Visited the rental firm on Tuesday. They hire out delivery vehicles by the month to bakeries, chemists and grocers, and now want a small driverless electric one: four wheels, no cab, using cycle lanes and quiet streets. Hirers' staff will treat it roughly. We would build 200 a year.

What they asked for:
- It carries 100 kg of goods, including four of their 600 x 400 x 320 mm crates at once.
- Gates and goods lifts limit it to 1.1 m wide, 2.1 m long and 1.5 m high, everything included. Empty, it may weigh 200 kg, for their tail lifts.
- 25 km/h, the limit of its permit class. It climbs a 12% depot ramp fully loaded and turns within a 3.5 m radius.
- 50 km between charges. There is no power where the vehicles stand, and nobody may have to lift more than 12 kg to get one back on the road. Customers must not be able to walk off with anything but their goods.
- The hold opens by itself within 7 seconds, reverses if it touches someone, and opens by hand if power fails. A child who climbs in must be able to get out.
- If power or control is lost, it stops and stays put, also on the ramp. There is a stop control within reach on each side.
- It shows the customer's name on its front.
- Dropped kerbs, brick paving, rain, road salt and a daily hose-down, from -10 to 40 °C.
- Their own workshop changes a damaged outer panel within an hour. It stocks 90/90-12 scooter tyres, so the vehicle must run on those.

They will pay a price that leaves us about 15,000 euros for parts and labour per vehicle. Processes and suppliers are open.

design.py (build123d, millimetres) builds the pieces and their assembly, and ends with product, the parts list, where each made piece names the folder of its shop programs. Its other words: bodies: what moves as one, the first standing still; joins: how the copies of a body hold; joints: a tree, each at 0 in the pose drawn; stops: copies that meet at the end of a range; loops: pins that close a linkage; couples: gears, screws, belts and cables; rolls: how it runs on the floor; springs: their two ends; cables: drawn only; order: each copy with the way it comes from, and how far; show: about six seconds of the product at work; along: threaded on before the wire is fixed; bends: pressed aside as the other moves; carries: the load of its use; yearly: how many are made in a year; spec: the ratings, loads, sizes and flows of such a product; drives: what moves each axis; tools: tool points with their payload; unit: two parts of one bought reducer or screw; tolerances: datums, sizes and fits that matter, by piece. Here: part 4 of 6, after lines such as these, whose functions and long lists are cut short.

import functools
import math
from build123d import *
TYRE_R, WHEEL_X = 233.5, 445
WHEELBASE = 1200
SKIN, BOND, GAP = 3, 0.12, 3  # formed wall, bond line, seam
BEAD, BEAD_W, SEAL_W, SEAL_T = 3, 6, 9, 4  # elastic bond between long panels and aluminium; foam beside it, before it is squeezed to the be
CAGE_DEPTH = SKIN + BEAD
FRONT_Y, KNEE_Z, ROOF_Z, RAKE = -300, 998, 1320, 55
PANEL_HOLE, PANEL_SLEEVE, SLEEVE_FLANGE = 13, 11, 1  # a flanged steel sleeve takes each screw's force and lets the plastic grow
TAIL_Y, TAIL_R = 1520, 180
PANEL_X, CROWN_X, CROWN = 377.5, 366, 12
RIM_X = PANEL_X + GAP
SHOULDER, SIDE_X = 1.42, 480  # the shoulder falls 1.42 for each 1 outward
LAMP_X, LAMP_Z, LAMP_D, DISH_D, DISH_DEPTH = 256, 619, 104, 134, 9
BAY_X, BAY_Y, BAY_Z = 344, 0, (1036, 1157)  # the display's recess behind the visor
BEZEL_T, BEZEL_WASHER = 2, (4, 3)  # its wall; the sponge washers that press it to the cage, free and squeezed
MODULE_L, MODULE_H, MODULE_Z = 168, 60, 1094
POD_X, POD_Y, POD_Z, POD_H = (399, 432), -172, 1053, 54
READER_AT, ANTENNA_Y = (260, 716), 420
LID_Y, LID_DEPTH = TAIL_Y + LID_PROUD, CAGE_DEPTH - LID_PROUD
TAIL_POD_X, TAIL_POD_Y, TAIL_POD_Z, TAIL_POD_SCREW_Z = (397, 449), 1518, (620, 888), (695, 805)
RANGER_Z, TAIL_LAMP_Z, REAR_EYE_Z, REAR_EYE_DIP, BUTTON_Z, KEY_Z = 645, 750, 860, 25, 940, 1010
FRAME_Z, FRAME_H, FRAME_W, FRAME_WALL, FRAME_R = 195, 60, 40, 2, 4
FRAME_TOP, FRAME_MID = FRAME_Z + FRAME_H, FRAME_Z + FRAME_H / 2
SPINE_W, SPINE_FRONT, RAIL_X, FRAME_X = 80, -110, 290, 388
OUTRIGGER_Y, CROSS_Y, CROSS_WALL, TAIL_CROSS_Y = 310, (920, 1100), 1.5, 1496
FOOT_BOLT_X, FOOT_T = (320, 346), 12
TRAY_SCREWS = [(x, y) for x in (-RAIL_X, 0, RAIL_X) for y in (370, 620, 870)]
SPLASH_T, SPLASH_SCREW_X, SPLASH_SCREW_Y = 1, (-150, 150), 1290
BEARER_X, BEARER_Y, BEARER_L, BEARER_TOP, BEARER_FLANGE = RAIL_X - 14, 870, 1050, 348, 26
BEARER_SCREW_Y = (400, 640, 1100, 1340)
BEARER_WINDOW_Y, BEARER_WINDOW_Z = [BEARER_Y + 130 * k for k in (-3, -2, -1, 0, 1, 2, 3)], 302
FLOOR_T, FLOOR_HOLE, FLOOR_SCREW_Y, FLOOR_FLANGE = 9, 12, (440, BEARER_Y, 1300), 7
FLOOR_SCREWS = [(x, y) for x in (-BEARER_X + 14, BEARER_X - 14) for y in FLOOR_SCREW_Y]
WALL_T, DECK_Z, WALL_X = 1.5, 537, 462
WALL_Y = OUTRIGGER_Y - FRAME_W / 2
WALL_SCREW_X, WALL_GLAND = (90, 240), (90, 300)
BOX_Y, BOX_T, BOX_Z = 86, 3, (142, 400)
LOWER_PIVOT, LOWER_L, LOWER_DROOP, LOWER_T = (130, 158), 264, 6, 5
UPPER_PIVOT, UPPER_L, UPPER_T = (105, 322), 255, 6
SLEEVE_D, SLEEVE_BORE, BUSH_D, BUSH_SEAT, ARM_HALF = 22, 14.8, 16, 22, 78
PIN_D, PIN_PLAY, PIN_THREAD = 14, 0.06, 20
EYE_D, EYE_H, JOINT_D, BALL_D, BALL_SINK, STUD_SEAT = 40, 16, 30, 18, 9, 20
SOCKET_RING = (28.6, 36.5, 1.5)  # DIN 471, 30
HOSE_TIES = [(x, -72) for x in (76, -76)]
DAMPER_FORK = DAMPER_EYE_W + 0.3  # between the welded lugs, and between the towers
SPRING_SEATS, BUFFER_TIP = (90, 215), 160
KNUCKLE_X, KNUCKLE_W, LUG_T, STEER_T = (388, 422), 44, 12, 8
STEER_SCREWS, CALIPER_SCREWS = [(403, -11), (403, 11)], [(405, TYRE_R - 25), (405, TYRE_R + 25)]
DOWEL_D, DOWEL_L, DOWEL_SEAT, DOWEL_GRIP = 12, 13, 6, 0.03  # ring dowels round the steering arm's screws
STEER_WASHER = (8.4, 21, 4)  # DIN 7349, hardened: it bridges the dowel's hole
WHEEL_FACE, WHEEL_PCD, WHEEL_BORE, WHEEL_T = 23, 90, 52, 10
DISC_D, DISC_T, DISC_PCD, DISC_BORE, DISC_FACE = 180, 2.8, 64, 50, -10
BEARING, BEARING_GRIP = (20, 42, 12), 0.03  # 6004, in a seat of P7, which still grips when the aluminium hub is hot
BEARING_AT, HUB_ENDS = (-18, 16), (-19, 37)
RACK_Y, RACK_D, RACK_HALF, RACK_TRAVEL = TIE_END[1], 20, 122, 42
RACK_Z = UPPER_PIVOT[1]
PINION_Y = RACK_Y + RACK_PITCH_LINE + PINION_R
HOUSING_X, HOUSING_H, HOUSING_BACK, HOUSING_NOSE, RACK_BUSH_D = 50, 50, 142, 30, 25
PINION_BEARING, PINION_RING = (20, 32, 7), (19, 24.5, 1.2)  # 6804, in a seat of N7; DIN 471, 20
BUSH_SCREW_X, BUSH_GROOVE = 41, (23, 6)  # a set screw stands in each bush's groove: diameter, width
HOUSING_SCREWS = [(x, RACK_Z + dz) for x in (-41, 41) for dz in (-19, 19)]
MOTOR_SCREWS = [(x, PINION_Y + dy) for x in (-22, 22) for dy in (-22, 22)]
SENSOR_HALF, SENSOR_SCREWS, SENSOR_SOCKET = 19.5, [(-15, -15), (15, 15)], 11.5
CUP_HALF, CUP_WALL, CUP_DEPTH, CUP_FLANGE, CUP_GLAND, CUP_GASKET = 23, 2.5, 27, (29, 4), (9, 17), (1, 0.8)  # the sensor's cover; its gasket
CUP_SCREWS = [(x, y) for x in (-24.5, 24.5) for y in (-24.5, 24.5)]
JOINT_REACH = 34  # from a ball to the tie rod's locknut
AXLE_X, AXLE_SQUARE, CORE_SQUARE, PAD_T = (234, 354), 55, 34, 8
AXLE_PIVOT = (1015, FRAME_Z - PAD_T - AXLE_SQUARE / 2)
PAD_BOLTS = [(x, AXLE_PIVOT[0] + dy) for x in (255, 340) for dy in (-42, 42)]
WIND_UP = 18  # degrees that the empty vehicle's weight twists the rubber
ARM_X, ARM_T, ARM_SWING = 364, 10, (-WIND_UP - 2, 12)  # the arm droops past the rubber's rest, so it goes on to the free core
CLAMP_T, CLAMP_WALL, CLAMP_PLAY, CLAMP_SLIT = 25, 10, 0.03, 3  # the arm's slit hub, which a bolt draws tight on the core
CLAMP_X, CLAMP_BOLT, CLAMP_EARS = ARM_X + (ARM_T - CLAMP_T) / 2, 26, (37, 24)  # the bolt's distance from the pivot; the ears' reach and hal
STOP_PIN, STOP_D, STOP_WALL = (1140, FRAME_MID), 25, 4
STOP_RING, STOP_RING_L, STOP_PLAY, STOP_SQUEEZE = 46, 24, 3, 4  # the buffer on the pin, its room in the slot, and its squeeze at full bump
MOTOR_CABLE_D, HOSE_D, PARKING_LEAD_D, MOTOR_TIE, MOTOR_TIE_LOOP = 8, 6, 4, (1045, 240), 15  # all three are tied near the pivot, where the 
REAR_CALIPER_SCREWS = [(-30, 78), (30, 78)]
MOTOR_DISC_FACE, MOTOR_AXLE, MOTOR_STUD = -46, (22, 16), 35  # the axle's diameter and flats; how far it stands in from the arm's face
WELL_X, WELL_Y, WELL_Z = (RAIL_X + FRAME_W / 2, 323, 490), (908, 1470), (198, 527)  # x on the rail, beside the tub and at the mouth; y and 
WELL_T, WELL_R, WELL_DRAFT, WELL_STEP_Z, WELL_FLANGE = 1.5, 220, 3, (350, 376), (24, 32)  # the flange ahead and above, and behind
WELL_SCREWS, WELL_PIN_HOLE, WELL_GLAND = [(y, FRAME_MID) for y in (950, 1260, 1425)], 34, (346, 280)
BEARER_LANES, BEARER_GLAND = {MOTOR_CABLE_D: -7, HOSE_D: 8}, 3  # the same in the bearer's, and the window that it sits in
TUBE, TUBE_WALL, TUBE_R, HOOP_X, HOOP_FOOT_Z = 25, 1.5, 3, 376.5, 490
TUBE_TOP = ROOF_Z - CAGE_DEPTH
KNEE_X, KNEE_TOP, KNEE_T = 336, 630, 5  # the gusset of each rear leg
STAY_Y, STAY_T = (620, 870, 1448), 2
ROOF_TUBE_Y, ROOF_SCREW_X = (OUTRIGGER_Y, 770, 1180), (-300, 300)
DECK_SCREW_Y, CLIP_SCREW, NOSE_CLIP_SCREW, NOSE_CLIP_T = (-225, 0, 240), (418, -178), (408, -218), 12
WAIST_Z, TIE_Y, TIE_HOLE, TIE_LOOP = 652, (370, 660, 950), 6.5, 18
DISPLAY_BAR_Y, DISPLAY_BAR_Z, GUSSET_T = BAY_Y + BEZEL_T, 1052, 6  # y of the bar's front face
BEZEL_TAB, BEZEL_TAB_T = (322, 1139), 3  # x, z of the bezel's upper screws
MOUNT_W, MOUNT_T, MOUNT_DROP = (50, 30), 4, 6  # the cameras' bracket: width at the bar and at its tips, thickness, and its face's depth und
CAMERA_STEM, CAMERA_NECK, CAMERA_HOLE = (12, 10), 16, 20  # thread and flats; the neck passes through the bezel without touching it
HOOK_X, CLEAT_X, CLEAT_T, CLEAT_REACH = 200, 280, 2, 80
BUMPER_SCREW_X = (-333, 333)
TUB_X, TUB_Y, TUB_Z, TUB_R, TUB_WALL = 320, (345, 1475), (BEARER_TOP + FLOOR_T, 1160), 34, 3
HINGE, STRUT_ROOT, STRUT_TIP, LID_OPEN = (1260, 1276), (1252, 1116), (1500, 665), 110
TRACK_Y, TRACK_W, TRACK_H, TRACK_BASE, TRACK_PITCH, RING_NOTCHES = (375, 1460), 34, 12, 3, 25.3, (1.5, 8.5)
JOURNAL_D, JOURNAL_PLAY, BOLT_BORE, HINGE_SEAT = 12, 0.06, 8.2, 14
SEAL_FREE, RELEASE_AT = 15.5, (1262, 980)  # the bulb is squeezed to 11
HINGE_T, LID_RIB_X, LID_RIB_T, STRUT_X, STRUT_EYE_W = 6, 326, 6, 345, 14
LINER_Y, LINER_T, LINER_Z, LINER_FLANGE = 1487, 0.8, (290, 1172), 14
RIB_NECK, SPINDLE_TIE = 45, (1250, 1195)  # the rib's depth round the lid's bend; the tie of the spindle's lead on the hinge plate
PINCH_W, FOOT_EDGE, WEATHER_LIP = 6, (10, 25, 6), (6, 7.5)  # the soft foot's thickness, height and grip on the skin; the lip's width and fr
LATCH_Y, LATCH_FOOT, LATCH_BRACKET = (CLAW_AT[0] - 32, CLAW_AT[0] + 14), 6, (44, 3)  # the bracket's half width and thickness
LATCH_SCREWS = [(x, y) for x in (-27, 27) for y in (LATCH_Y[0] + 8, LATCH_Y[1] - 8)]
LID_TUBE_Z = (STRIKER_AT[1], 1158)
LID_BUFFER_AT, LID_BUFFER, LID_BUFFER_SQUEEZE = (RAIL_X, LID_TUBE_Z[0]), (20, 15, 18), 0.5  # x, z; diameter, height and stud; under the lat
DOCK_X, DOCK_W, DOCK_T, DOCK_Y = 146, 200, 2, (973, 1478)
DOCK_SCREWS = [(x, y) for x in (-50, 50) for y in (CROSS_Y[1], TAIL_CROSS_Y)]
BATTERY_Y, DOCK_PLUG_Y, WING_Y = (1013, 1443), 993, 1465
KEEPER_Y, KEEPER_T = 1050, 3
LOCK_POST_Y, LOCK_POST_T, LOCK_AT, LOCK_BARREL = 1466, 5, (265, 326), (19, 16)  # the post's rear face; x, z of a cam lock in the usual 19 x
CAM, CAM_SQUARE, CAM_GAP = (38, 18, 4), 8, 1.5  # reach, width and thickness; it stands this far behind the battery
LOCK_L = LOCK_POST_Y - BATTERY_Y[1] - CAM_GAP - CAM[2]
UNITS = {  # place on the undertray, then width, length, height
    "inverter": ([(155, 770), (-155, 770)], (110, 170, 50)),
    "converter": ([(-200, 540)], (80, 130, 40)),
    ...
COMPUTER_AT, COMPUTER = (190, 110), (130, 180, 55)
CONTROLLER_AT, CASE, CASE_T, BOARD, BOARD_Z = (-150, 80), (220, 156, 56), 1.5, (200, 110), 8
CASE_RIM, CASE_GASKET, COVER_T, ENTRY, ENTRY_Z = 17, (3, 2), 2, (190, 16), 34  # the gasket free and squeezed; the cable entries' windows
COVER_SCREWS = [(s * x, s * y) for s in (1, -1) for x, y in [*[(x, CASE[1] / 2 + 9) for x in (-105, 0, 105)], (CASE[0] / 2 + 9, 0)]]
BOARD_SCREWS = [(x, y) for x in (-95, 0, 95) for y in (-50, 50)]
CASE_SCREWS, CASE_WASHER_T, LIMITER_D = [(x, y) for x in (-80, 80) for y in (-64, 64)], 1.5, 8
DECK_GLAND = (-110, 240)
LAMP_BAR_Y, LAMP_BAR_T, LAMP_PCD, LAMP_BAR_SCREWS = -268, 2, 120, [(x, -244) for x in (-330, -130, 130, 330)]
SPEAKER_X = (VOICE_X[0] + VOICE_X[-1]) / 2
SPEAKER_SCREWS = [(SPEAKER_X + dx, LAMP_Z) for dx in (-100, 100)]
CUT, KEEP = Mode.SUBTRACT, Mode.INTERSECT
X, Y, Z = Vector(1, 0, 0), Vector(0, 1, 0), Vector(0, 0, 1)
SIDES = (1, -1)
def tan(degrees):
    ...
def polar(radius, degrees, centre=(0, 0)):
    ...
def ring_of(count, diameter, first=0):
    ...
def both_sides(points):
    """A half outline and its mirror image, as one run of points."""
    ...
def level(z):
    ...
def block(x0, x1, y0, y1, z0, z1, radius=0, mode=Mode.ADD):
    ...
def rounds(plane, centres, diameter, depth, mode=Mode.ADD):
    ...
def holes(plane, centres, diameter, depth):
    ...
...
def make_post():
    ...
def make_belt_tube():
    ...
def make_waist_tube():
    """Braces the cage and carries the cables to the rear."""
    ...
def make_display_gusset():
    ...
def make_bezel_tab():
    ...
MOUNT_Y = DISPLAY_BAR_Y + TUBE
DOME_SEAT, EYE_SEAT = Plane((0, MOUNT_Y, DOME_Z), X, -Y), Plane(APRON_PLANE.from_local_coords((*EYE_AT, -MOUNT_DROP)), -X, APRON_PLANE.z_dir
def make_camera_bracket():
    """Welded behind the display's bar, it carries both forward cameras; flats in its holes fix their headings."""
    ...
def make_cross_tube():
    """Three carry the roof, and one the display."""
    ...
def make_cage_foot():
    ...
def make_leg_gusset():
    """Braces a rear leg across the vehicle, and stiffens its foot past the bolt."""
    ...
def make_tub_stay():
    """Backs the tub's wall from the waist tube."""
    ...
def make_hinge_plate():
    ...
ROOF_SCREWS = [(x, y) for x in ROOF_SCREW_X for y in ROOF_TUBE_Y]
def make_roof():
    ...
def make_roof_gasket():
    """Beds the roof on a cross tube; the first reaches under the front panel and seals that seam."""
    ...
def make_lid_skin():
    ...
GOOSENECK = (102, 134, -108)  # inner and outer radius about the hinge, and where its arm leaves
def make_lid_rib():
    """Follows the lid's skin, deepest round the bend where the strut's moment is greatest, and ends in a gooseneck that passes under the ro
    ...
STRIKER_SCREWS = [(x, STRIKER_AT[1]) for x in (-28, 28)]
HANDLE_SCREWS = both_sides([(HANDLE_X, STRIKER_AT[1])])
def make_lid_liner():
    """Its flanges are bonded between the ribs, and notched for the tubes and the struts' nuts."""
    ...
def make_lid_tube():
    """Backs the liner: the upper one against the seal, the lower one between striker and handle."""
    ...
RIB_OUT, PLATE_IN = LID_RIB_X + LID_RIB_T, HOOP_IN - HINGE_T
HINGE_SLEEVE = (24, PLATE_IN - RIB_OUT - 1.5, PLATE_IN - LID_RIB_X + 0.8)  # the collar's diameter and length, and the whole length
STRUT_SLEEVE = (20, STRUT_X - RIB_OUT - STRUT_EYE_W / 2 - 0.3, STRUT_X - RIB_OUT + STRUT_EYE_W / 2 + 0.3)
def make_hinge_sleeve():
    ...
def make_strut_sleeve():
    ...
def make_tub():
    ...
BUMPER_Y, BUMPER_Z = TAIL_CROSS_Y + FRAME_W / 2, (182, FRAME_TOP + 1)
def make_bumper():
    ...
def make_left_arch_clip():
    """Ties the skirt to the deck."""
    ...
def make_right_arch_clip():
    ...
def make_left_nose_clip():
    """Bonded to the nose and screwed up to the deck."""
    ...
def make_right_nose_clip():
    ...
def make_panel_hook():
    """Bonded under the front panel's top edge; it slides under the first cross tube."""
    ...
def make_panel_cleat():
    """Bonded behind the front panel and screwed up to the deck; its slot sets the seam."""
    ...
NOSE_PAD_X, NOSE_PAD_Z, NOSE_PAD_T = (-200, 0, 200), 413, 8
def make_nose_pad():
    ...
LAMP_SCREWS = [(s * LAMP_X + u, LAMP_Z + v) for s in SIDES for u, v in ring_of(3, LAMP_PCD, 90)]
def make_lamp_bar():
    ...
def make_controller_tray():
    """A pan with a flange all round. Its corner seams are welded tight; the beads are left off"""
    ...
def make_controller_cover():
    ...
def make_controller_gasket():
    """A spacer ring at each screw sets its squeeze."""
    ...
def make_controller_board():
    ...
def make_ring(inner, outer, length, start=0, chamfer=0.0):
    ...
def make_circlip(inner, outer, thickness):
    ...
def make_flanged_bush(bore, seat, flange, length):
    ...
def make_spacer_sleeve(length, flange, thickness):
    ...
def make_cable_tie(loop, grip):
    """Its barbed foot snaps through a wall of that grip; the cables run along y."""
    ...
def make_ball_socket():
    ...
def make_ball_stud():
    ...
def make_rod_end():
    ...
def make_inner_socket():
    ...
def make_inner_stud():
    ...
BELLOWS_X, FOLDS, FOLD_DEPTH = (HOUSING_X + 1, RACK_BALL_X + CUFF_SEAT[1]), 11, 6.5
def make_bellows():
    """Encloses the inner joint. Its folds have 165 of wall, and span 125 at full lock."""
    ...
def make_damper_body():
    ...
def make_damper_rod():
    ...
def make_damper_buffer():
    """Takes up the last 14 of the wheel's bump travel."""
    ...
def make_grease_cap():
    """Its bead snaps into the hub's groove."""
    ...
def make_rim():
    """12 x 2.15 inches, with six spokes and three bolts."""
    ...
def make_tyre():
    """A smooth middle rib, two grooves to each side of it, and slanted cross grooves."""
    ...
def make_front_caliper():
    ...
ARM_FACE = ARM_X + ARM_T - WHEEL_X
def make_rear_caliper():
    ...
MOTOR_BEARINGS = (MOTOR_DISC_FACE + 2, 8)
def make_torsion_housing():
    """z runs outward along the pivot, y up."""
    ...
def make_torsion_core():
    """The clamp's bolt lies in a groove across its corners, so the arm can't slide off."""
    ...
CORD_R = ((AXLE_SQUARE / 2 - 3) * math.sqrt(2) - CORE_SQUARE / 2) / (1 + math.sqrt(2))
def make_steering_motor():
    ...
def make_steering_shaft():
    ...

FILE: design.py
def make_display_module():
    with BuildPart() as module:
        block(-MODULE_L / 2 + 0.1, MODULE_L / 2 - 0.1, -MODULE_H / 2, MODULE_H / 2, 0, 11)
        with BuildSketch(level(11)):
            with GridLocations(4, 4, MODULE_L // 4, 10):
                Rectangle(2.8, 2.8)
        extrude(amount=0.8, clean=False)
        rounds(level(-10), [(0, 0)], 20, 10)
        holes(level(0), [(-65, 0), (65, 0)], 3, 8)
    return module.part


def stem(m, length=14):
    """The threaded stem, through which a fitting's lead leaves."""
    turned(ring(0, m, -length, 0))


def make_dome_camera():
    seat = level(BAY_Y - MOUNT_Y)
    with BuildPart() as camera:
        turned([(0, 2), (20, 2), (20, 21, 18.5), (0, 21)], Plane((0, BAY_Z[1] - DOME_Z, 27), X, -Y))
        rounds(level(27), [(0, 7)], 12, 20)
        rounds(seat, [(0, 0)], CAMERA_NECK, MOUNT_Y - BAY_Y + 16)
        flatted(seat, (0, 0), CAMERA_STEM, -14)
    return camera.part


def make_small_camera():
    seat = level(-MOUNT_DROP)
    with BuildPart() as camera:
        turned([(0, -12), (9, -12), (9, 11), (5, 11), (5, 14, 2.5), (0, 14)], Plane((0, 0, 11), X, -Y))
        rounds(seat, [(0, 0)], CAMERA_NECK, MOUNT_DROP + 10)
        flatted(seat, (0, 0), CAMERA_STEM, -14)
    return camera.part


def make_pod_camera():
    with BuildPart() as camera:
        turned([(0, -24), (6.95, -24), (6.95, 0), (8, 0), (8, 1), (4.5, 1), (4.5, 4, 2.5), (0, 4)])
    return camera.part


def make_marker():
    with BuildPart() as marker:
        turned([(0, -3), (3.95, -3), (3.95, 0), (20, 0), (20, 10, 2), (15, 10), (15, 13, 2), (0, 13)])
    return marker.part


def make_antenna():
    with BuildPart() as antenna:
        turned([(0, 0), (49, 0), (47, 17, 6), (0, 17)])
        stem(16)
    return antenna.part


def make_rear_camera():
    with BuildPart() as camera:
        turned([(0, 0), (16, 0), (15, 10, 3), (0, 10)])
        turned([(0, 0), (10, 0), (10, 14), (7, 14), (7, 18, 3.5), (0, 18)], Plane((0, 0, 5), X, (0, tan(REAR_EYE_DIP), 1)))
        stem(16)
    return camera.part


def make_ranger():
    with BuildPart() as ranger:
        turned([(0, 0), (13, 0), (12, 5, 2), (8, 5), (8, 4), (0, 4)])
        stem(16)
    return ranger.part


def make_surface_unit(length, width, height):
    with BuildPart() as unit:
        block(-length / 2, length / 2, -width / 2, width / 2, 0, height, 12)
        fillet(unit.edges().group_by(Axis.Z)[-1], 5)
        stem(16)
    return unit.part


def make_key_barrel():
    with BuildPart() as lock:
        turned([(0, -34), (11, -34), (11, 0), (14, 0), (12.5, 4), (0, 4)])
        block(-4, 4, -1, 1, -6, 4, mode=CUT)
    return lock.part


def make_inside_release():
    with BuildPart() as handle:
        turned([(0, 0), (11, 0), (11, 3), (4, 3), (4, 10), (0, 10)])
        block(-30, 30, -7, 7, 10, 15, 6)
        stem(12)
    return handle.part


def make_stop_button():
    with BuildPart() as button:
        turned([(0, -34), (11, -34), (11, 0), (15, 0), (15, 8), (9, 8), (9, 13), (20, 13), (20, 24, 7), (0, 26)])
    return button.part


# ---------------------------------------------------------------- where each copy goes; left (+x) comes before right
def at(point, up=Z, across=None):
    up = Vector(up).normalized()
    if across is not None:
        across = Vector(across) - up * up.dot(Vector(across))
    return Plane(origin=Vector(point), x_dir=across, z_dir=up).location


def pair(*places, y=0):
    """The places on the left, then the same turned half round to the right."""
    return [*places, *[Pos(0, y) * Rot(0, 0, 180) * Pos(0, -y) * place for place in places]]


def flip(vector, s):
    x, y, z = vector
    return Vector(s * x, y, z)


def twins(points, up, across=None):
    """Places on the left and their mirror images, for pieces that are their own."""
    return [at(flip(point, s), flip(up, s), None if across is None else flip(across, s)) for s in SIDES for point in points]


def on(places, spots, height=0.0, up=Z):
    """Places at spots of each of these places."""
    return [place * at((*spot, height), up) for place in places for spot in spots]


HERE, MIDDLE = [Pos()], [(0, 0)]
FRONT_WHEELS = [at((s * WHEEL_X, 0, TYRE_R), s * X, s * Z) for s in SIDES]
REAR_WHEELS = [at((s * WHEEL_X, WHEELBASE, TYRE_R), s * X, s * Y) for s in SIDES]
TORSION = [at((0, *AXLE_PIVOT), s * X, s * Y) for s in SIDES]
CLAMPS = [at((x, *AXLE_PIVOT), X, Y) * Rot(0, 0, WIND_UP) for x in (CLAMP_X, -CLAMP_X - CLAMP_T)]
ARMS = pair(LOWER_PLACE) + [UPPER_PLACE, Pos(-UPPER_PIVOT[0], 0, UPPER_PIVOT[1]) * Rot(0, 180, 0)]
PIVOTS = [place * Rot(90, 0, 0) for place in ARMS]
DAMPERS = pair(at(DAMPER_EYE, DAMPER_HEAD - DAMPER_EYE, Y.cross(DAMPER_HEAD - DAMPER_EYE)))
TIE_WAY = (TIE_BALL - RACK_BALL).normalized()
TIE_RODS = twins([RACK_BALL], TIE_WAY, Z)
PINION_PLACE = Pos(0, PINION_Y, RACK_Z) * Rot(0, 0, -90)
SENSOR_PLACE = [Pos(0, PINION_Y, HOUSING_Z[0] - 1.6)]
CUP_PLACE = [Pos(0, PINION_Y, HOUSING_Z[0] - CUP_GASKET[1])]
LUG_Y = DAMPER_FORK / 2
FEET = [at((0, y, FRAME_TOP), Z, s * X) for y in (OUTRIGGER_Y, TAIL_CROSS_Y) for s in SIDES]
BEARERS = [*pair(Pos(BEARER_X, BEARER_Y), y=BEARER_Y), Pos(0, BEARER_Y)]
RIBS = [place for y in RIB_Y for place in pair(Pos(0, y), y=y)]
DOCKS = [Pos(s * DOCK_X, 0, FRAME_TOP) for s in SIDES]
IN_DOCKS = [dock * Pos(0, 0, DOCK_T) for dock in DOCKS]
LOCKS = twins([(LOCK_AT[0], LOCK_POST_Y, LOCK_AT[1])], Y, -X)
CONTROLLER = [Pos(*CONTROLLER_AT, DECK_Z)]
LAMPS = [at((s * LAMP_X, LAMP_BAR_Y, LAMP_Z), -Y, X) for s in SIDES]
STRUTS = [at((s * STRUT_X, *STRUT_ROOT), (0, STRUT_TIP[0] - STRUT_ROOT[0], STRUT_TIP[1] - STRUT_ROOT[1]), X) for s in SIDES]
HINGES, STRUT_PINS = twins([(PLATE_IN, *HINGE)], -X), twins([(PLATE_IN, *STRUT_ROOT)], -X) + twins([(RIB_OUT, *STRUT_TIP)], X)
CROSS_TUBES = [*[Pos(0, y, TUBE_TOP - TUBE / 2) for y in ROOF_TUBE_Y], at((0, DISPLAY_BAR_Y + TUBE / 2, DISPLAY_BAR_Z), -Y, X)]
LEAD_CLIPS = [at((-LID_RIB_X, *spot), X, (0, *polar(1, heading))) for spot, heading in (
    (polar(55, GOOSENECK[2], HINGE), GOOSENECK[2]), (polar(118, -70, HINGE), 20), (polar(118, -30, HINGE), 60), ((1450, 1250), -45), *[((LINER_Y + 23, z), -90) for z in (1050, 750, 420)])]
WAIST_TUBES = [Pos(s * HOOP_X, 0, WAIST_Z) * Rot(0, -90 * s, 0) for s in SIDES]
BUTTONS, KEYS = [twins([seat.origin], seat.z_dir, Z) for seat in (BUTTON_PLANE, KEY_PLANE)]
RELEASE = [at((TUB_WALL - TUB_X, *RELEASE_AT), X, Y)]
TRACKS = [Pos(x, 0, TUB_Z[0] + TUB_WALL + FLOOR_FLANGE) for x, y in FLOOR_SCREWS if y == BEARER_Y]
CABLE_WINDOWS, GLAND_WINDOWS = [(0, k) for k in range(4)], [(s * BEARER_X, BEARER_GLAND) for s in SIDES]
SHUT_WINDOWS = [(s * BEARER_X, k) for s in SIDES for k in range(len(BEARER_WINDOW_Y)) if k != BEARER_GLAND]
DOME, EYE = at((0, BAY_Y, DOME_Z), -Y, X), APRON_PLANE.location * Pos(*EYE_AT)
TAIL_LAMPS, REAR_EYES, RANGERS = [[at((s * TAIL_FITTING_X, TAIL_POD_Y, z), Y, across) for s in SIDES] for z, across in ((TAIL_LAMP_Z, Z), (REAR_EYE_Z, X), (RANGER_Z, X))]
TAIL_POD_NUTS = twins([seat.origin for seat in TAIL_POD_SEATS], TAIL_LEAD.z_dir)
FITTINGS = [Pos(0, ANTENNA_Y, ROOF_Z), at((-SIDE_X, *READER_AT), -X, Z), *TAIL_LAMPS, *REAR_EYES, *RANGERS]
SEAL_X = HOOP_IN + TUBE_R + SEAL_W / 2
SKIRT_SPOTS = [(SIDE_X, y, z) for y, z in SKIRT_SCREWS + SIDE_SCREWS]


def across_y(spots, y, up):
    return [at((x, y, z), up) for x, z in spots]


PLACES = {
    "Spine": HERE, "Outrigger": [Pos(0, OUTRIGGER_Y), Pos(0, OUTRIGGER_Y, 2 * FRAME_MID) * Rot(0, 180, 0)],
    "Rail": [Pos(s * RAIL_X, 0) for s in SIDES], "Cross member": [Pos(0, y) for y in CROSS_Y], "Tail member": [Pos(0, TAIL_CROSS_Y)],
    "Bulkhead": [Pos(0, BOX_Y), Pos(0, -BOX_Y - BOX_T)], "Damper tower": [Pos(0, LUG_Y), Pos(0, -LUG_Y - BOX_T)],
    "Box plate": [Pos(0, 0, BOX_Z[1]), Pos(0, 0, BOX_Z[0] - BOX_T)], "Nose bracket": [NOSE_BRACKET_PLANE.location],
    "Shear web": pair(Pos()), "Stop buffer": twins([(CROSS_X + STOP_L - STOP_RING_L, *STOP_PIN)], X),
    "Axle pad": pair(Pos(0, AXLE_PIVOT[0], FRAME_Z - PAD_T), y=AXLE_PIVOT[0]), "Stop pin": twins([(CROSS_X, *STOP_PIN)], X),
    "Housing nut": across_y(HOUSING_SCREWS, BOX_Y, -Y), "Brake unit nut": on(HERE, BRAKE_SCREWS, BOX_Z[1], -Z),
    "Nose nut": on([NOSE_BRACKET_PLANE.location], CHIN_SCREWS, BOX_T), "Bumper nut": across_y([(x, FRAME_MID) for x in BUMPER_SCREW_X], BUMPER_Y, Y),

    "Lower arm": ARMS[:2], "Upper arm": ARMS[2:], "Pivot sleeve": PIVOTS, "Pivot pin": PIVOTS,
    "Pivot bush": [place * at((0, 0, s * SLEEVE_L / 2), s * Z) for place in PIVOTS for s in SIDES],
    "Pivot screw": [at((place.position.X, s * (BOX_Y + BOX_T), place.position.Z), s * Y) for s in SIDES for place in PIVOTS],
    "Joint eye": pair(LOWER_PLACE * Pos(LOWER_L, 0, LOWER_T / 2)) + twins([UPPER_BALL - Z * BALL_SINK], -Z),
    "Damper lug": pair(LOWER_PLACE * Pos(0, LUG_Y), LOWER_PLACE * Pos(0, -LUG_Y - LOWER_T)),
    "Ball socket": pair(LOWER_PLACE * Pos(LOWER_L, 0, LOWER_T / 2 - BALL_SINK)) + twins([UPPER_BALL], -Z),
    "Hose tie": [at((x, y, BOX_Z[1] + BOX_T), Z, (1, math.copysign(1, x), 0)) for x, y in HOSE_TIES],
    "Ball stud": twins([LOWER_BALL], Z) + twins([UPPER_BALL], -Z), "Rod end stud": twins([TIE_BALL], -Z),
    "Stud nut": twins([LOWER_BALL + Z * (STUD_SEAT + LUG_T)], Z) + [place for ball in (UPPER_BALL, TIE_BALL) for place in twins([ball - Z * (STUD_SEAT + STEER_T)], -Z)],
    "Damper body": DAMPERS, "Damper rod": DAMPERS, "Damper buffer": DAMPERS, "Damper spring": on(DAMPERS, MIDDLE, SPRING_SEATS[0]),
    "Damper bolt": twins([DAMPER_EYE - Y * (LUG_Y + LOWER_T)], -Y) + twins([DAMPER_HEAD - Y * (LUG_Y + BOX_T)], -Y),
    "Damper nut": twins([DAMPER_EYE + Y * (LUG_Y + LOWER_T)], Y) + twins([DAMPER_HEAD + Y * (LUG_Y + BOX_T)], Y),
    "Knuckle": pair(Pos()), "Steering arm": [Pos(0, 0, STEER_Z - STEER_T / 2) * Rot(0, turn, 0) for turn in (0, 180)],
    "Steering arm washer": twins([(x, y, STEER_Z) for x, y in STEER_SCREWS], Z), "Steering arm screw": twins([(x, y, STEER_Z + STEER_WASHER[2]) for x, y in STEER_SCREWS], Z),
    "Ring dowel": twins([(x, y, STEER_Z - STEER_T - DOWEL_SEAT) for x, y in STEER_SCREWS], Z),
    "Stub axle washer": on(FRONT_WHEELS, MIDDLE, KNUCKLE_X[0] - WHEEL_X, -Z),
    "Stub axle": FRONT_WHEELS, "Stub axle nut": on(FRONT_WHEELS, MIDDLE, KNUCKLE_X[0] - WHEEL_X - 3, -Z), "Hub nut": on(FRONT_WHEELS, MIDDLE, BEARING_AT[1] + BEARING[2]),
    "Hub": FRONT_WHEELS, "Bearing spacer": on(FRONT_WHEELS, MIDDLE, BEARING_AT[0] + BEARING[2]), "Grease cap": FRONT_WHEELS,
    **dict.fromkeys(("Bearing inner ring", "Bearing outer ring"), [wheel * Pos(0, 0, z) for wheel in FRONT_WHEELS for z in BEARING_AT]),
    "Brake disc": [wheel * Pos(0, 0, DISC_FACE) for wheel in FRONT_WHEELS] + [wheel * Pos(0, 0, MOTOR_DISC_FACE) for wheel in REAR_WHEELS],
    "Disc screw": on(FRONT_WHEELS, DISC_HOLES, DISC_FACE - DISC_T, -Z) + on(REAR_WHEELS, DISC_HOLES, MOTOR_DISC_FACE - DISC_T, -Z),
    "Front caliper": FRONT_WHEELS, "Front caliper screw": twins([(x, -KNUCKLE_W / 2 - 10, z) for x, z in CALIPER_SCREWS], -Y),
    "Rim": FRONT_WHEELS + REAR_WHEELS, "Tyre": FRONT_WHEELS + REAR_WHEELS, "Wheel bolt": on(FRONT_WHEELS + REAR_WHEELS, WHEEL_HOLES, WHEEL_FACE + WHEEL_T),

    "Rack housing": HERE, "Rack bush": twins([(HOUSING_X, RACK_Y, RACK_Z)], X), "Rack": [Pos(0, RACK_Y, RACK_Z)],
    "Housing screw": across_y(HOUSING_SCREWS, HOUSING_BACK, Y), "Pinion": [PINION_PLACE], "Bush screw": across_y(both_sides([(BUSH_SCREW_X, RACK_Z)]), RACK_Y + BUSH_GROOVE[0] / 2 + 8, Y),
    "Magnet holder": [PINION_PLACE * Pos(0, 0, PINION_Z[0])], "Magnet": [PINION_PLACE * Pos(0, 0, PINION_Z[0] - HOLDER_COLLAR[1])],
    "Pinion circlip": [PINION_PLACE * Pos(0, 0, PINION_SEAT - PINION_RING[2])],
    **dict.fromkeys(("Pinion bearing inner ring", "Pinion bearing outer ring"), [PINION_PLACE * Pos(0, 0, PINION_SEAT)]),
    "Set screw": [PINION_PLACE * at((0, MOTOR_SHAFT / 2 + 4.99, SET_SCREW_Z), Y)],
    "Steering motor": [Pos(0, PINION_Y, HOUSING_Z[1])], "Steering motor shaft": [PINION_PLACE * Pos(0, 0, HOUSING_H / 2)],
    "Motor screw": on(HERE, MOTOR_SCREWS, HOUSING_Z[1] + 6), "Sensor board": SENSOR_PLACE, "Sensor screw": on(SENSOR_PLACE, SENSOR_SCREWS, 0, -Z),
    "Sensor cover": CUP_PLACE, "Sensor gasket": CUP_PLACE, "Sensor cover screw": on(CUP_PLACE, CUP_SCREWS, -CUP_FLANGE[1], -Z), "Sensor grommet": on(CUP_PLACE, [(0, CUP_HALF - CUP_WALL)], -CUP_GLAND[1], Y),
    "Inner joint socket": twins([RACK_BALL], X), "Inner joint stud": TIE_RODS, "Bellows": twins([(BELLOWS_X[0], RACK_Y, RACK_Z)], X),
    "Bellows tie": twins([(BELLOWS_X[0] + 2, RACK_Y, RACK_Z)], X), "Outer bellows tie": twins([(BELLOWS_X[1] - 0.6, RACK_Y, RACK_Z)], -X),
    "Tie rod": TIE_RODS, "Tie rod nut": [rod * Pos(0, 0, z) for rod in TIE_RODS for z in (JOINT_REACH, TIE_ROD[1])], "Rod end": twins([TIE_BALL], -Z, -TIE_WAY),

    "Torsion housing": TORSION, "Torsion core": [place * Rot(0, 0, s * WIND_UP) for place, s in zip(TORSION, SIDES)], "Torsion cord": on(TORSION, ring_of(4, CORE_SQUARE + 2 * CORD_R, 45), AXLE_X[0] + 6),
    "Axle bolt": twins([(x, y, FRAME_Z - PAD_T - 5) for x, y in PAD_BOLTS], -Z), "Axle nut": twins([(x, y, FRAME_Z) for x, y in PAD_BOLTS], Z),
    "Trailing arm": [at((x, *AXLE_PIVOT), X, Y) for x in (ARM_X, -ARM_X - ARM_T)],
    "Arm clamp": CLAMPS, **{name: [clamp * at((-CLAMP_BOLT, s * CLAMP_EARS[1], CLAMP_T / 2), s * Y, Z) for clamp in CLAMPS] for name, s in (("Arm bolt", -1), ("Arm nut", 1))},
    "Motor stator": REAR_WHEELS, "Motor rotor": REAR_WHEELS, "Motor shell": REAR_WHEELS,
    "Motor washer": on(REAR_WHEELS, MIDDLE, ARM_FACE - ARM_T, -Z), "Motor nut": on(REAR_WHEELS, MIDDLE, ARM_FACE - ARM_T - 3, -Z),
    **dict.fromkeys(("Motor bearing inner ring", "Motor bearing outer ring"), [wheel * Pos(0, 0, z) for wheel in REAR_WHEELS for z in MOTOR_BEARINGS]),
    "Left arch liner": HERE, "Right arch liner": HERE, "Liner gland": twins([WELL_FRONT.offset(-WELL_T).origin], WELL_FRONT.z_dir, Z),
    "Liner sleeve": twins([(WELL_X[0] + WELL_T, *spot) for spot in WELL_SCREWS], X), "Bearer gland": twins([(BEARER_X - 1, BEARER_WINDOW_Y[BEARER_GLAND], BEARER_WINDOW_Z)], X, Z),
    "Motor cable tie": twins([(WELL_X[0] + WELL_T, *MOTOR_TIE)], X, Z), "Rear caliper": REAR_WHEELS, "Rear caliper screw": on(REAR_WHEELS, REAR_CALIPER_SCREWS, ARM_FACE - ARM_T, -Z),

    "Undertray": [Pos(0, 0, FRAME_Z)], "Undertray screw": on(HERE, TRAY_SCREWS, FRAME_Z - WALL_T, -Z), "Undertray nut": on(HERE, UNIT_SCREWS, FRAME_Z - WALL_T, -Z),
    "Splash tray": [Pos(0, 0, FRAME_Z)], "Splash tray screw": on(HERE, SPLASH_SCREWS, FRAME_Z - SPLASH_T, -Z), "Fuse box lid": [Pos(*UNITS["fuse box"][0][0], FRAME_Z)],
    **{name.capitalize(): [Pos(*spot, FRAME_Z) for spot in spots] for name, (spots, _) in UNITS.items()}, "Unit screw": on(HERE, UNIT_SCREWS, FRAME_Z + 3),
    "Brake actuator": [Pos(0, 45, BOX_Z[1] + BOX_T) * Rot(0, 0, 90)], "Brake actuator screw": on(HERE, BRAKE_SCREWS, BOX_Z[1] + BOX_T + 3),
    "Dock": DOCKS, "Dock screw": on(DOCKS, DOCK_SCREWS, DOCK_T), "Dock plug": IN_DOCKS, "Battery": IN_DOCKS,
    "Plug nut": on(DOCKS, [(x, DOCK_PLUG_Y) for x in (-45, 45)], 0, -Z), "Plug screw": on(IN_DOCKS, [(x, DOCK_PLUG_Y) for x in (-45, 45)], 4),
    "Dock nut": on(DOCKS, [(0, WING_Y)], 0, -Z), "Wing screw": on(IN_DOCKS, [(0, WING_Y)], 8),
    "Floor bearer": BEARERS, "Bearer screw": on(HERE, [(x, y) for x in (RAIL_X, -RAIL_X, CENTRE_BEARER_X) for y in BEARER_SCREW_Y][:-1], FRAME_TOP + 2),
    "Bearer nut": on(HERE, FLOOR_SCREWS, BEARER_TOP - 2, -Z), "Floor": [Pos(0, 0, BEARER_TOP)], "Tub": HERE, "Lid seal": HERE,
    "Floor sleeve": on(HERE, FLOOR_SCREWS, TUB_Z[0] + TUB_WALL), "Floor screw": on(HERE, FLOOR_SCREWS, TUB_Z[0] + TUB_WALL + FLOOR_FLANGE + TRACK_BASE),
    "Cargo track": TRACKS, "Lashing ring": [track * Pos(0, FLOOR_SCREW_Y[0] + TRACK_PITCH * k) for track in TRACKS for k in RING_NOTCHES],
    "Tub plug": twins([(TUB_X, *STRUT_ROOT)], -X), "Bearer plug": [at((x - 1, BEARER_WINDOW_Y[k], BEARER_WINDOW_Z), X) for x, k in SHUT_WINDOWS],
    "Battery keeper": [Pos(s * DOCK_X, KEEPER_Y, BEARER_TOP) for s in SIDES], "Bearer grommet": [at((x - 1, BEARER_WINDOW_Y[k], BEARER_WINDOW_Z), X) for x, k in CABLE_WINDOWS],
    "Inside release": RELEASE, "Release nut": on(RELEASE, MIDDLE, -TUB_WALL, -Z),
    "Side rib": RIBS, "Rib screw": twins([(RAIL_X + FRAME_W / 2 + 2, y, z) for y in RIB_Y for z in RIB_FOOT_Z], X),
    "Rib nut": twins([(x - SKIN - 2, y, z) for x, y, z in SKIRT_SPOTS], -X), "Panel screw": twins(SKIRT_SPOTS, X),

    "Deck": HERE, "Wall screw": across_y([(x, FRAME_MID) for x in mirrored(WALL_SCREW_X)], WALL_Y - WALL_T, -Y),

    "Deck screw": on(HERE, DECK_SCREWS, DECK_Z - WALL_T, -Z), "Clip screw": on(HERE, both_sides([CLIP_SCREW]), DECK_Z - WALL_T, -Z),
    "Deck nut": on(HERE, DECK_NUTS, DECK_Z - WALL_T, -Z), "Cover nut": on(HERE, COVER_NUTS, DECK_Z), "Belt nut": on(HERE, DECK_SCREWS, DECK_Z, -Z),
    "Grommet": [*across_y(both_sides([WALL_GLAND]), WALL_Y - WALL_T, Y), at((*DECK_GLAND, DECK_Z - WALL_T))],
    "Computer": [Pos(*COMPUTER_AT, DECK_Z)], "Controller tray": CONTROLLER, "Rear cable entry": CONTROLLER, "Front cable entry": CONTROLLER,
    "Controller gasket": [CONTROLLER[0] * Pos(0, 0, CASE[2])], "Controller cover": [CONTROLLER[0] * Pos(0, 0, CASE[2] + CASE_GASKET[1])],
    "Controller cover screw": on(CONTROLLER, COVER_SCREWS, CASE[2] + CASE_GASKET[1] + COVER_T),
    "Controller cover nut": on(CONTROLLER, COVER_SCREWS, CASE[2] - CASE_T, -Z), "Gasket spacer": on(CONTROLLER, COVER_SCREWS, CASE[2]),
    "Standoff": on(CONTROLLER, BOARD_SCREWS), "Sealing washer": on(CONTROLLER, CASE_SCREWS, CASE_T),
    "Controller board": [CONTROLLER[0] * Pos(0, 0, BOARD_Z)], "Board screw": on(CONTROLLER, BOARD_SCREWS, BOARD_Z + 1.6),
    "Deck unit screw": on(HERE, DECK_NUTS[:6], DECK_Z + 3) + on(HERE, LAMP_BAR_SCREWS, DECK_Z + LAMP_BAR_T),
    "Lamp bar": HERE, "Lamp nut": across_y(LAMP_SCREWS + SPEAKER_SCREWS, LAMP_BAR_Y + LAMP_BAR_T, Y),
    "Lamp screw": across_y(LAMP_SCREWS, LAMP_BAR_Y - 4, -Y) + across_y(SPEAKER_SCREWS, LAMP_BAR_Y - 3, -Y),
    "Headlamp": LAMPS, "Headlamp ring": LAMPS, "Headlamp lens": LAMPS, "Headlamp optic": [lamp * Pos(x, 0) for lamp in LAMPS for x in (-18, 0, 18)],
    "Speaker": [at((SPEAKER_X, LAMP_BAR_Y, LAMP_Z), -Y, X)],

    "Hoop": [Pos(s * HOOP_X, 0) for s in SIDES], "Post": [Pos(s * HOOP_X, OUTRIGGER_Y, FOOT_TOP) for s in SIDES],
    "Belt tube": [Pos(s * HOOP_X, 0, DECK_Z + TUBE / 2) for s in SIDES], "Cross tube": CROSS_TUBES, "Display gusset": [Pos(HOOP_IN, 0), Pos(-HOOP_IN - GUSSET_T, 0)],
    "Waist tube": WAIST_TUBES, "Cable tie": on(WAIST_TUBES, [(0, y) for y in TIE_Y], TUBE / 2),
    "Cage foot": FEET, "Foot bolt": on(FEET, [(x, 0) for x in FOOT_BOLT_X], FOOT_T), "Foot nut": on(FEET, [(x, 0) for x in FOOT_BOLT_X]),
    "Hinge plate": [Pos(PLATE_IN, 0), Pos(-HOOP_IN, 0)], "Front sill": HERE,
    "Sill packer": [Pos(s * (PANEL_X - 5.5), 0) for s in SIDES], "Leg gusset": [Pos(0, TAIL_Y - CAGE_DEPTH - TUBE_R - KNEE_T / 2) * Rot(0, 0, turn) for turn in (0, 180)],
    "Tub stay": [Pos(0, y) * Rot(0, 0, turn) for turn in (0, 180) for y in STAY_Y],
    "Side bead": [Pos(s * (RIM_X + BEAD_W / 2), 0) for s in SIDES], "Hoop seal": [Pos(s * SEAL_X, 0) for s in SIDES],
    "Weather lip": [Pos(s * (PANEL_X - PINCH_W - 1 - WEATHER_LIP[0] / 2), 0) for s in SIDES], "Spindle lead tie": [at((PLATE_IN, *SPINDLE_TIE), -X, Y - Z)],
    "Roof gasket": [Pos(0, y, TUBE_TOP) for y in ROOF_TUBE_Y], "Roof seal": HERE, "Roof edge": HERE, "Roof sleeve": on(HERE, ROOF_SCREWS, ROOF_Z),
    "Roof": HERE, "Cage nut": on(CROSS_TUBES, [(x, 0) for x in ROOF_SCREW_X], TUBE / 2), "Roof screw": on(HERE, ROOF_SCREWS, ROOF_Z + SLEEVE_FLANGE),

    "Front panel": [PANEL_PLANE.location], "Visor": [VISOR_PLANE.location], "Display bezel": HERE,
    "Bezel washer": across_y(BEZEL_SCREWS, BAY_Y, -Y), "Bezel sleeve": across_y(BEZEL_SCREWS, BAY_Y - BEZEL_WASHER[1], -Y),
    "Bezel tab": [Pos(0, DISPLAY_BAR_Y + BEZEL_TAB_T / 2) * Rot(0, 0, turn) for turn in (0, 180)], "Bezel nut": across_y(both_sides([BEZEL_TAB])[::-1], DISPLAY_BAR_Y + BEZEL_TAB_T, Y),
    "Panel hook": [Pos(s * HOOK_X, 0) for s in SIDES], "Panel cleat": CLEATS, "Cleat screw": on(CLEATS, [(0, CLEAT_REACH)], -CLEAT_T, -Z),
    "Display module": [at((x, BAY_Y, MODULE_Z), -Y, X) for x in MODULE_X], "Display screw": across_y(MODULE_SCREWS, BAY_Y + BEZEL_T, Y),
    "Dome camera": [DOME], "Front camera": [EYE], "Camera bracket": HERE, "Camera nut": on([DOME_SEAT.location, EYE_SEAT.location], MIDDLE, -MOUNT_T, -Z),
    "Left side": HERE, "Right side": HERE, "Left skirt": HERE, "Right skirt": HERE, "Left pod": HERE, "Right pod": HERE, "Left arch clip": HERE, "Right arch clip": HERE,
    "Pod camera": twins([(POD_EYE_X, POD_Y, POD_Z)], -Y), "Marker lamp": twins([(POD_X[1], *MARKER_AT)], X),
    "Antenna": FITTINGS[:1], "Card reader": FITTINGS[1:2], "Tail lamp": TAIL_LAMPS, "Rear camera": REAR_EYES, "Ranger": RANGERS, "Fitting nut": on(FITTINGS, MIDDLE, -SKIN, -Z),
    "Left tail pod": HERE, "Right tail pod": HERE, "Tail pod nut": TAIL_POD_NUTS, "Tail pod screw": on(TAIL_POD_NUTS, MIDDLE, SKIN),
    "Stop button": BUTTONS, "Main switch": KEYS[:1], "Key release": KEYS[1:], "Button nut": on(BUTTONS + KEYS, MIDDLE, -SKIN, -Z),
    "Left nose clip": HERE, "Right nose clip": HERE, "Clip sleeve": on(HERE, both_sides([NOSE_CLIP_SCREW]), DECK_Z - WALL_T - NOSE_CLIP_T, -Z),
    "Nose": HERE, "Nose screw": on([CHIN_PLANE.location], CHIN_SCREWS, 0, -Z),
    "Nose pad": [at((x, crown_y(x) - SILL_PROUD, NOSE_PAD_Z), (x / CROWN_R, -1, 0), (1, x / CROWN_R, 0)) for x in NOSE_PAD_X],
    "Bumper": HERE, "Bumper screw": across_y([(x, FRAME_MID) for x in BUMPER_SCREW_X], BUMPER_Y + SKIN, Y),

    "Lid skin": HERE, "Lid rib": [Pos(LID_RIB_X, 0), Pos(-RIB_OUT, 0)], "Lid liner": HERE, "Lid tube": [Pos(0, LINER_Y + TUBE / 2, z) for z in LID_TUBE_Z],
    "Hinge bush": twins([(RIB_OUT, *HINGE)], X), "Hinge sleeve": HINGES, "Strut sleeve": STRUT_PINS,
    "Lid washer": on(HINGES, MIDDLE, HINGE_SLEEVE[2]) + on(STRUT_PINS, MIDDLE, STRUT_SLEEVE[2]),
    "Hinge bolt": on(HINGES, MIDDLE, HINGE_SLEEVE[2] + 1.6), "Strut bolt": twins([(HOOP_IN, *STRUT_ROOT)], X) + on(STRUT_PINS[2:], MIDDLE, STRUT_SLEEVE[2] + 1.6),
    "Lid nut": twins([(HOOP_IN, *HINGE)], X) + on(STRUT_PINS[:2], MIDDLE, STRUT_SLEEVE[2] + 1.6), "Strut nut": twins([(LID_RIB_X, *STRUT_TIP)], -X),
    "Lid bead": [Pos(s * (LID_RIB_X + LID_RIB_T / 2), 0) for s in SIDES],
    "Pinch strip": [Pos(s * (PANEL_X - PINCH_W / 2), 0) for s in SIDES], "Foot edge": HERE, "Lid lead clip": LEAD_CLIPS,
    "Lid handle": HERE, "Handle nut": across_y(HANDLE_SCREWS, LINER_Y + TUBE, Y), "Handle screw": across_y(HANDLE_SCREWS, LID_Y + 2, Y),
    "Spindle strut": STRUTS[:1], "Spindle strut rod": STRUTS[:1], "Gas strut": STRUTS[1:], "Gas strut rod": STRUTS[1:],
    "Latch": HERE, "Latch claw": HERE, "Latch screw": on(HERE, LATCH_SCREWS, FRAME_TOP + LATCH_FOOT),
    "Latch bracket": HERE, "Latch nut": on(HERE, LATCH_SCREWS, FRAME_TOP - LATCH_BRACKET[1], -Z), "Lock post": pair(Pos(0, LOCK_POST_Y - LOCK_POST_T / 2), y=LOCK_POST_Y - LOCK_POST_T / 2),
    "Lid buffer": across_y(both_sides([LID_BUFFER_AT])[::-1], LINER_Y - LINER_T + LID_BUFFER_SQUEEZE - LID_BUFFER[1], Y), "Buffer nut": across_y(both_sides([LID_BUFFER_AT])[::-1], LOCK_POST_Y - LOCK_POST_T, -Y),
    "Battery lock": LOCKS, "Battery lock plug": LOCKS, "Lock cam": LOCKS, "Lock nut": on(LOCKS, MIDDLE, -LOCK_POST_T, -Z), "Cam screw": on(LOCKS, MIDDLE, -LOCK_L - CAM[2], -Z),
    "Striker": HERE, "Striker nut": across_y(STRIKER_SCREWS, LINER_Y, -Y), "Striker screw": across_y(STRIKER_SCREWS, LINER_Y - LINER_T - 3, -Y),
}
PLACES.update({screw: on(PLACES[sleeve], MIDDLE, SLEEVE_FLANGE) for screw, sleeve in (("Nose clip screw", "Clip sleeve"), ("Liner screw", "Liner sleeve"), ("Bezel screw", "Bezel sleeve"))})
PLACES["Socket circlip"] = on(PLACES["Ball socket"], MIDDLE, BALL_SINK + 0.1)
GRIPS = {"Undertray screw": WALL_T, "Splash tray screw": SPLASH_T, "Wall screw": WALL_T, "Dock screw": DOCK_T, "Bearer screw": 2, "Rib screw": 2, "Liner screw": WELL_T + SLEEVE_FLANGE}  # what these screws hold to the frame
PLACES["Frame nut"] = [place for name, grip in GRIPS.items() for place in on(PLACES[name], MIDDLE, -grip)]
SLEEVED = ("Panel screw", "Nose screw", "Bumper screw", "Tail pod screw")
PLACES["Panel sleeve"] = [place for name in SLEEVED for place in PLACES[name]]
PLACES.update({name: on(PLACES[name], MIDDLE, SLEEVE_FLANGE) for name in SLEEVED})


def placed(name, piece):
    return [place * piece for place in PLACES[name]]


if __name__ == "__main__":
    assembly = Compound(children=[
        *placed("Spine", make_spine()),  # Spine
        *placed("Outrigger", make_outrigger()),  # Outrigger
        *placed("Rail", make_rail()),  # Rail
        *placed("Cross member", make_cross_member()),  # Cross member
        *placed("Tail member", make_tail_member()),  # Tail member
        *placed("Bulkhead", make_bulkhead()),  # Bulkhead
        *placed("Damper tower", make_damper_tower()),  # Damper tower
        *placed("Box plate", make_box_plate()),  # Box plate
        *placed("Shear web", make_shear_web()),  # Shear web
        *placed("Nose bracket", make_nose_bracket()),  # Nose bracket
        *placed("Axle pad", make_axle_pad()),  # Axle pad
        *placed("Stop pin", make_stop_pin()),  # Stop pin
        *placed("Latch bracket", make_latch_bracket()),  # Latch bracket
        *placed("Lock post", make_lock_post()),  # Lock post
        *placed("Lower arm", make_lower_arm()),  # Lower arm
        *placed("Upper arm", make_upper_arm()),  # Upper arm
        *placed("Pivot sleeve", make_pivot_sleeve()),  # Pivot sleeve
        *placed("Joint eye", make_joint_eye()),  # Joint eye
        *placed("Damper lug", make_damper_lug()),  # Damper lug
        *placed("Steering arm", make_steering_arm()),  # Steering arm
        *placed("Trailing arm", make_trailing_arm()),  # Trailing arm
        *placed("Arm clamp", make_arm_clamp()),  # Arm clamp
        *placed("Pivot pin", make_pivot_pin()),  # Pivot pin
        *placed("Knuckle", make_knuckle()),  # Knuckle
        *placed("Stub axle", make_stub_axle()),  # Stub axle
        *placed("Hub", make_hub()),  # Hub
        *placed("Bearing spacer", make_bearing_spacer()),  # Bearing spacer
        *placed("Brake disc", make_brake_disc()),  # Brake disc
        *placed("Rack housing", make_rack_housing()),  # Rack housing
        *placed("Rack bush", make_rack_bush()),  # Rack bush
        *placed("Rack", make_rack()),  # Rack
        *placed("Pinion", make_pinion()),  # Pinion
        *placed("Tie rod", make_tie_rod()),  # Tie rod
        *placed("Magnet holder", make_magnet_holder()),  # Magnet holder
        *placed("Sensor board", make_sensor_board()),  # Sensor board
        *placed("Sensor cover", make_sensor_cover()),  # Sensor cover
        *placed("Sensor gasket", make_sensor_gasket()),  # Sensor gasket
        *placed("Controller board", make_controller_board()),  # Controller board
        *placed("Undertray", make_undertray()),  # Undertray
        *placed("Splash tray", make_splash_tray()),  # Splash tray
        *placed("Deck", make_deck()),  # Deck
        *placed("Lamp bar", make_lamp_bar()),  # Lamp bar
        *placed("Side rib", make_side_rib()),  # Side rib
        *placed("Floor bearer", make_floor_bearer()),  # Floor bearer
        *placed("Dock", make_dock()),  # Dock
        *placed("Controller tray", make_controller_tray()),  # Controller tray
        *placed("Controller cover", make_controller_cover()),  # Controller cover
        *placed("Controller gasket", make_controller_gasket()),  # Controller gasket
        *placed("Cage foot", make_cage_foot()),  # Cage foot
        *placed("Leg gusset", make_leg_gusset()),  # Leg gusset
        *placed("Tub stay", make_tub_stay()),  # Tub stay
        *placed("Sill packer", make_sill_packer()),  # Sill packer
        *placed("Hinge plate", make_hinge_plate()),  # Hinge plate
        *placed("Display gusset", make_display_gusset()),  # Display gusset
        *placed("Bezel tab", make_bezel_tab()),  # Bezel tab
        *placed("Camera bracket", make_camera_bracket()),  # Camera bracket
        *placed("Panel cleat", make_panel_cleat()),  # Panel cleat
        *placed("Lid rib", make_lid_rib()),  # Lid rib
        *placed("Lid liner", make_lid_liner()),  # Lid liner
        *placed("Hoop", make_hoop()),  # Hoop
        *placed("Post", make_post()),  # Post
        *placed("Belt tube", make_belt_tube()),  # Belt tube
        *placed("Waist tube", make_waist_tube()),  # Waist tube
        *placed("Cross tube", make_cross_tube()),  # Cross tube
        *placed("Lid tube", make_lid_tube()),  # Lid tube
        *placed("Front sill", make_front_sill()),  # Front sill
        *placed("Floor", make_floor()),  # Floor
        *placed("Tub", make_tub()),  # Tub
        *placed("Front panel", make_front_panel()),  # Front panel
        *placed("Left side", make_left_side()),  # Left side
        *placed("Right side", make_right_side()),  # Right side
        *placed("Roof", make_roof()),  # Roof
        *placed("Roof gasket", make_roof_gasket()),  # Roof gasket
        *placed("Lid skin", make_lid_skin()),  # Lid skin
        *placed("Nose", make_nose()),  # Nose
        *placed("Left skirt", make_left_skirt()),  # Left skirt
        *placed("Right skirt", make_right_skirt()),  # Right skirt
        *placed("Left arch liner", make_left_arch_liner()),  # Left arch liner
        *placed("Right arch liner", make_right_arch_liner()),  # Right arch liner
        *placed("Bumper", make_bumper()),  # Bumper
        *placed("Nose pad", make_nose_pad()),  # Nose pad
        *placed("Battery keeper", make_battery_keeper()),  # Battery keeper
        *placed("Visor", make_visor()),  # Visor
        *placed("Display bezel", make_display_bezel()),  # Display bezel
        *placed("Left pod", make_left_pod()),  # Left pod
        *placed("Right pod", make_right_pod()),  # Right pod
        *placed("Left tail pod", make_left_tail_pod()),  # Left tail pod
        *placed("Right tail pod", make_right_tail_pod()),  # Right tail pod
        *placed("Left arch clip", make_left_arch_clip()),  # Left arch clip
        *placed("Right arch clip", make_right_arch_clip()),  # Right arch clip
        *placed("Left nose clip", make_left_nose_clip()),  # Left nose clip
        *placed("Right nose clip", make_right_nose_clip()),  # Right nose clip
        *placed("Panel hook", make_panel_hook()),  # Panel hook
        *placed("Hinge sleeve", make_hinge_sleeve()),  # Hinge sleeve
        *placed("Strut sleeve", make_strut_sleeve()),  # Strut sleeve
        *placed("Pivot bush", make_flanged_bush(PIN_D, BUSH_D, SLEEVE_D, 20)),  # Pivot bush
        *placed("Hinge bush", make_flanged_bush(JOURNAL_D, HINGE_SEAT, 20, LID_RIB_T)),  # Hinge bush
        *placed("Socket circlip", make_circlip(*SOCKET_RING)),  # Socket circlip
        *placed("Pinion circlip", make_circlip(*PINION_RING)),  # Pinion circlip
        *placed("Pinion bearing inner ring", make_ring(PINION_BEARING[0], 23.8, PINION_BEARING[2])),  # Pinion bearing inner ring
        *placed("Pinion bearing outer ring", make_ring(23.9, *PINION_BEARING[1:])),  # Pinion bearing outer ring
        *placed("Bellows tie", make_ring(32.3, 34.7, 4.8)),  # Bellows tie
        *placed("Outer bellows tie", make_ring(13.7, 16.1, 4.8)),  # Outer bellows tie
        *placed("Cable tie", make_cable_tie(TIE_LOOP, TUBE_WALL)),  # Cable tie
        *placed("Hose tie", make_cable_tie(HOSE_D, BOX_T)),  # Hose tie
        *placed("Ball socket", make_ball_socket()),  # Ball socket
        *placed("Ball stud", make_ball_stud()),  # Ball stud
        *placed("Rod end", make_rod_end()),  # Rod end
        *placed("Rod end stud", make_ball_stud()),  # Rod end stud
        *placed("Inner joint socket", make_inner_socket()),  # Inner joint socket
        *placed("Inner joint stud", make_inner_stud()),  # Inner joint stud
        *placed("Bellows", make_bellows()),  # Bellows
        *placed("Damper body", make_damper_body()),  # Damper body
        *placed("Damper rod", make_damper_rod()),  # Damper rod
        *placed("Damper buffer", make_damper_buffer()),  # Damper buffer
        *placed("Damper spring", make_ring(36, 50, SPRING_SEATS[1] - SPRING_SEATS[0])),  # Damper spring
        *placed("Bearing inner ring", make_ring(BEARING[0], 27, BEARING[2])),  # Bearing inner ring
        *placed("Bearing outer ring", make_ring(27.1, BEARING[1], BEARING[2])),  # Bearing outer ring
        *placed("Grease cap", make_grease_cap()),  # Grease cap
        *placed("Front caliper", make_front_caliper()),  # Front caliper
        *placed("Rear caliper", make_rear_caliper()),  # Rear caliper
        *placed("Rim", make_rim()),  # Rim
        *placed("Tyre", make_tyre()),  # Tyre
        *placed("Steering motor", make_steering_motor()),  # Steering motor
        *placed("Steering motor shaft", make_steering_shaft()),  # Steering motor shaft
        *placed("Torsion housing", make_torsion_housing()),  # Torsion housing
        *placed("Torsion core", make_torsion_core()),  # Torsion core
        *placed("Torsion cord", make_ring(0, 2 * CORD_R, AXLE_X[1] - AXLE_X[0] - 12)),  # Torsion cord
        *placed("Stop buffer", make_ring(STOP_D - 0.6, STOP_RING, STOP_RING_L)),  # Stop buffer
        *placed("Ring dowel", make_ring(8.4, DOWEL_D, DOWEL_L, chamfer=0.5)),  # Ring dowel
        *placed("Panel sleeve", make_spacer_sleeve(SKIN, 20, SLEEVE_FLANGE)),  # Panel sleeve
        *placed("Roof sleeve", make_spacer_sleeve(CAGE_DEPTH, 20, SLEEVE_FLANGE)),  # Roof sleeve
        *placed("Clip sleeve", make_spacer_sleeve(NOSE_CLIP_T, 20, SLEEVE_FLANGE)),  # Clip sleeve
        *placed("Motor cable tie", make_cable_tie(MOTOR_TIE_LOOP, FRAME_WALL + WELL_T)),  # Motor cable tie
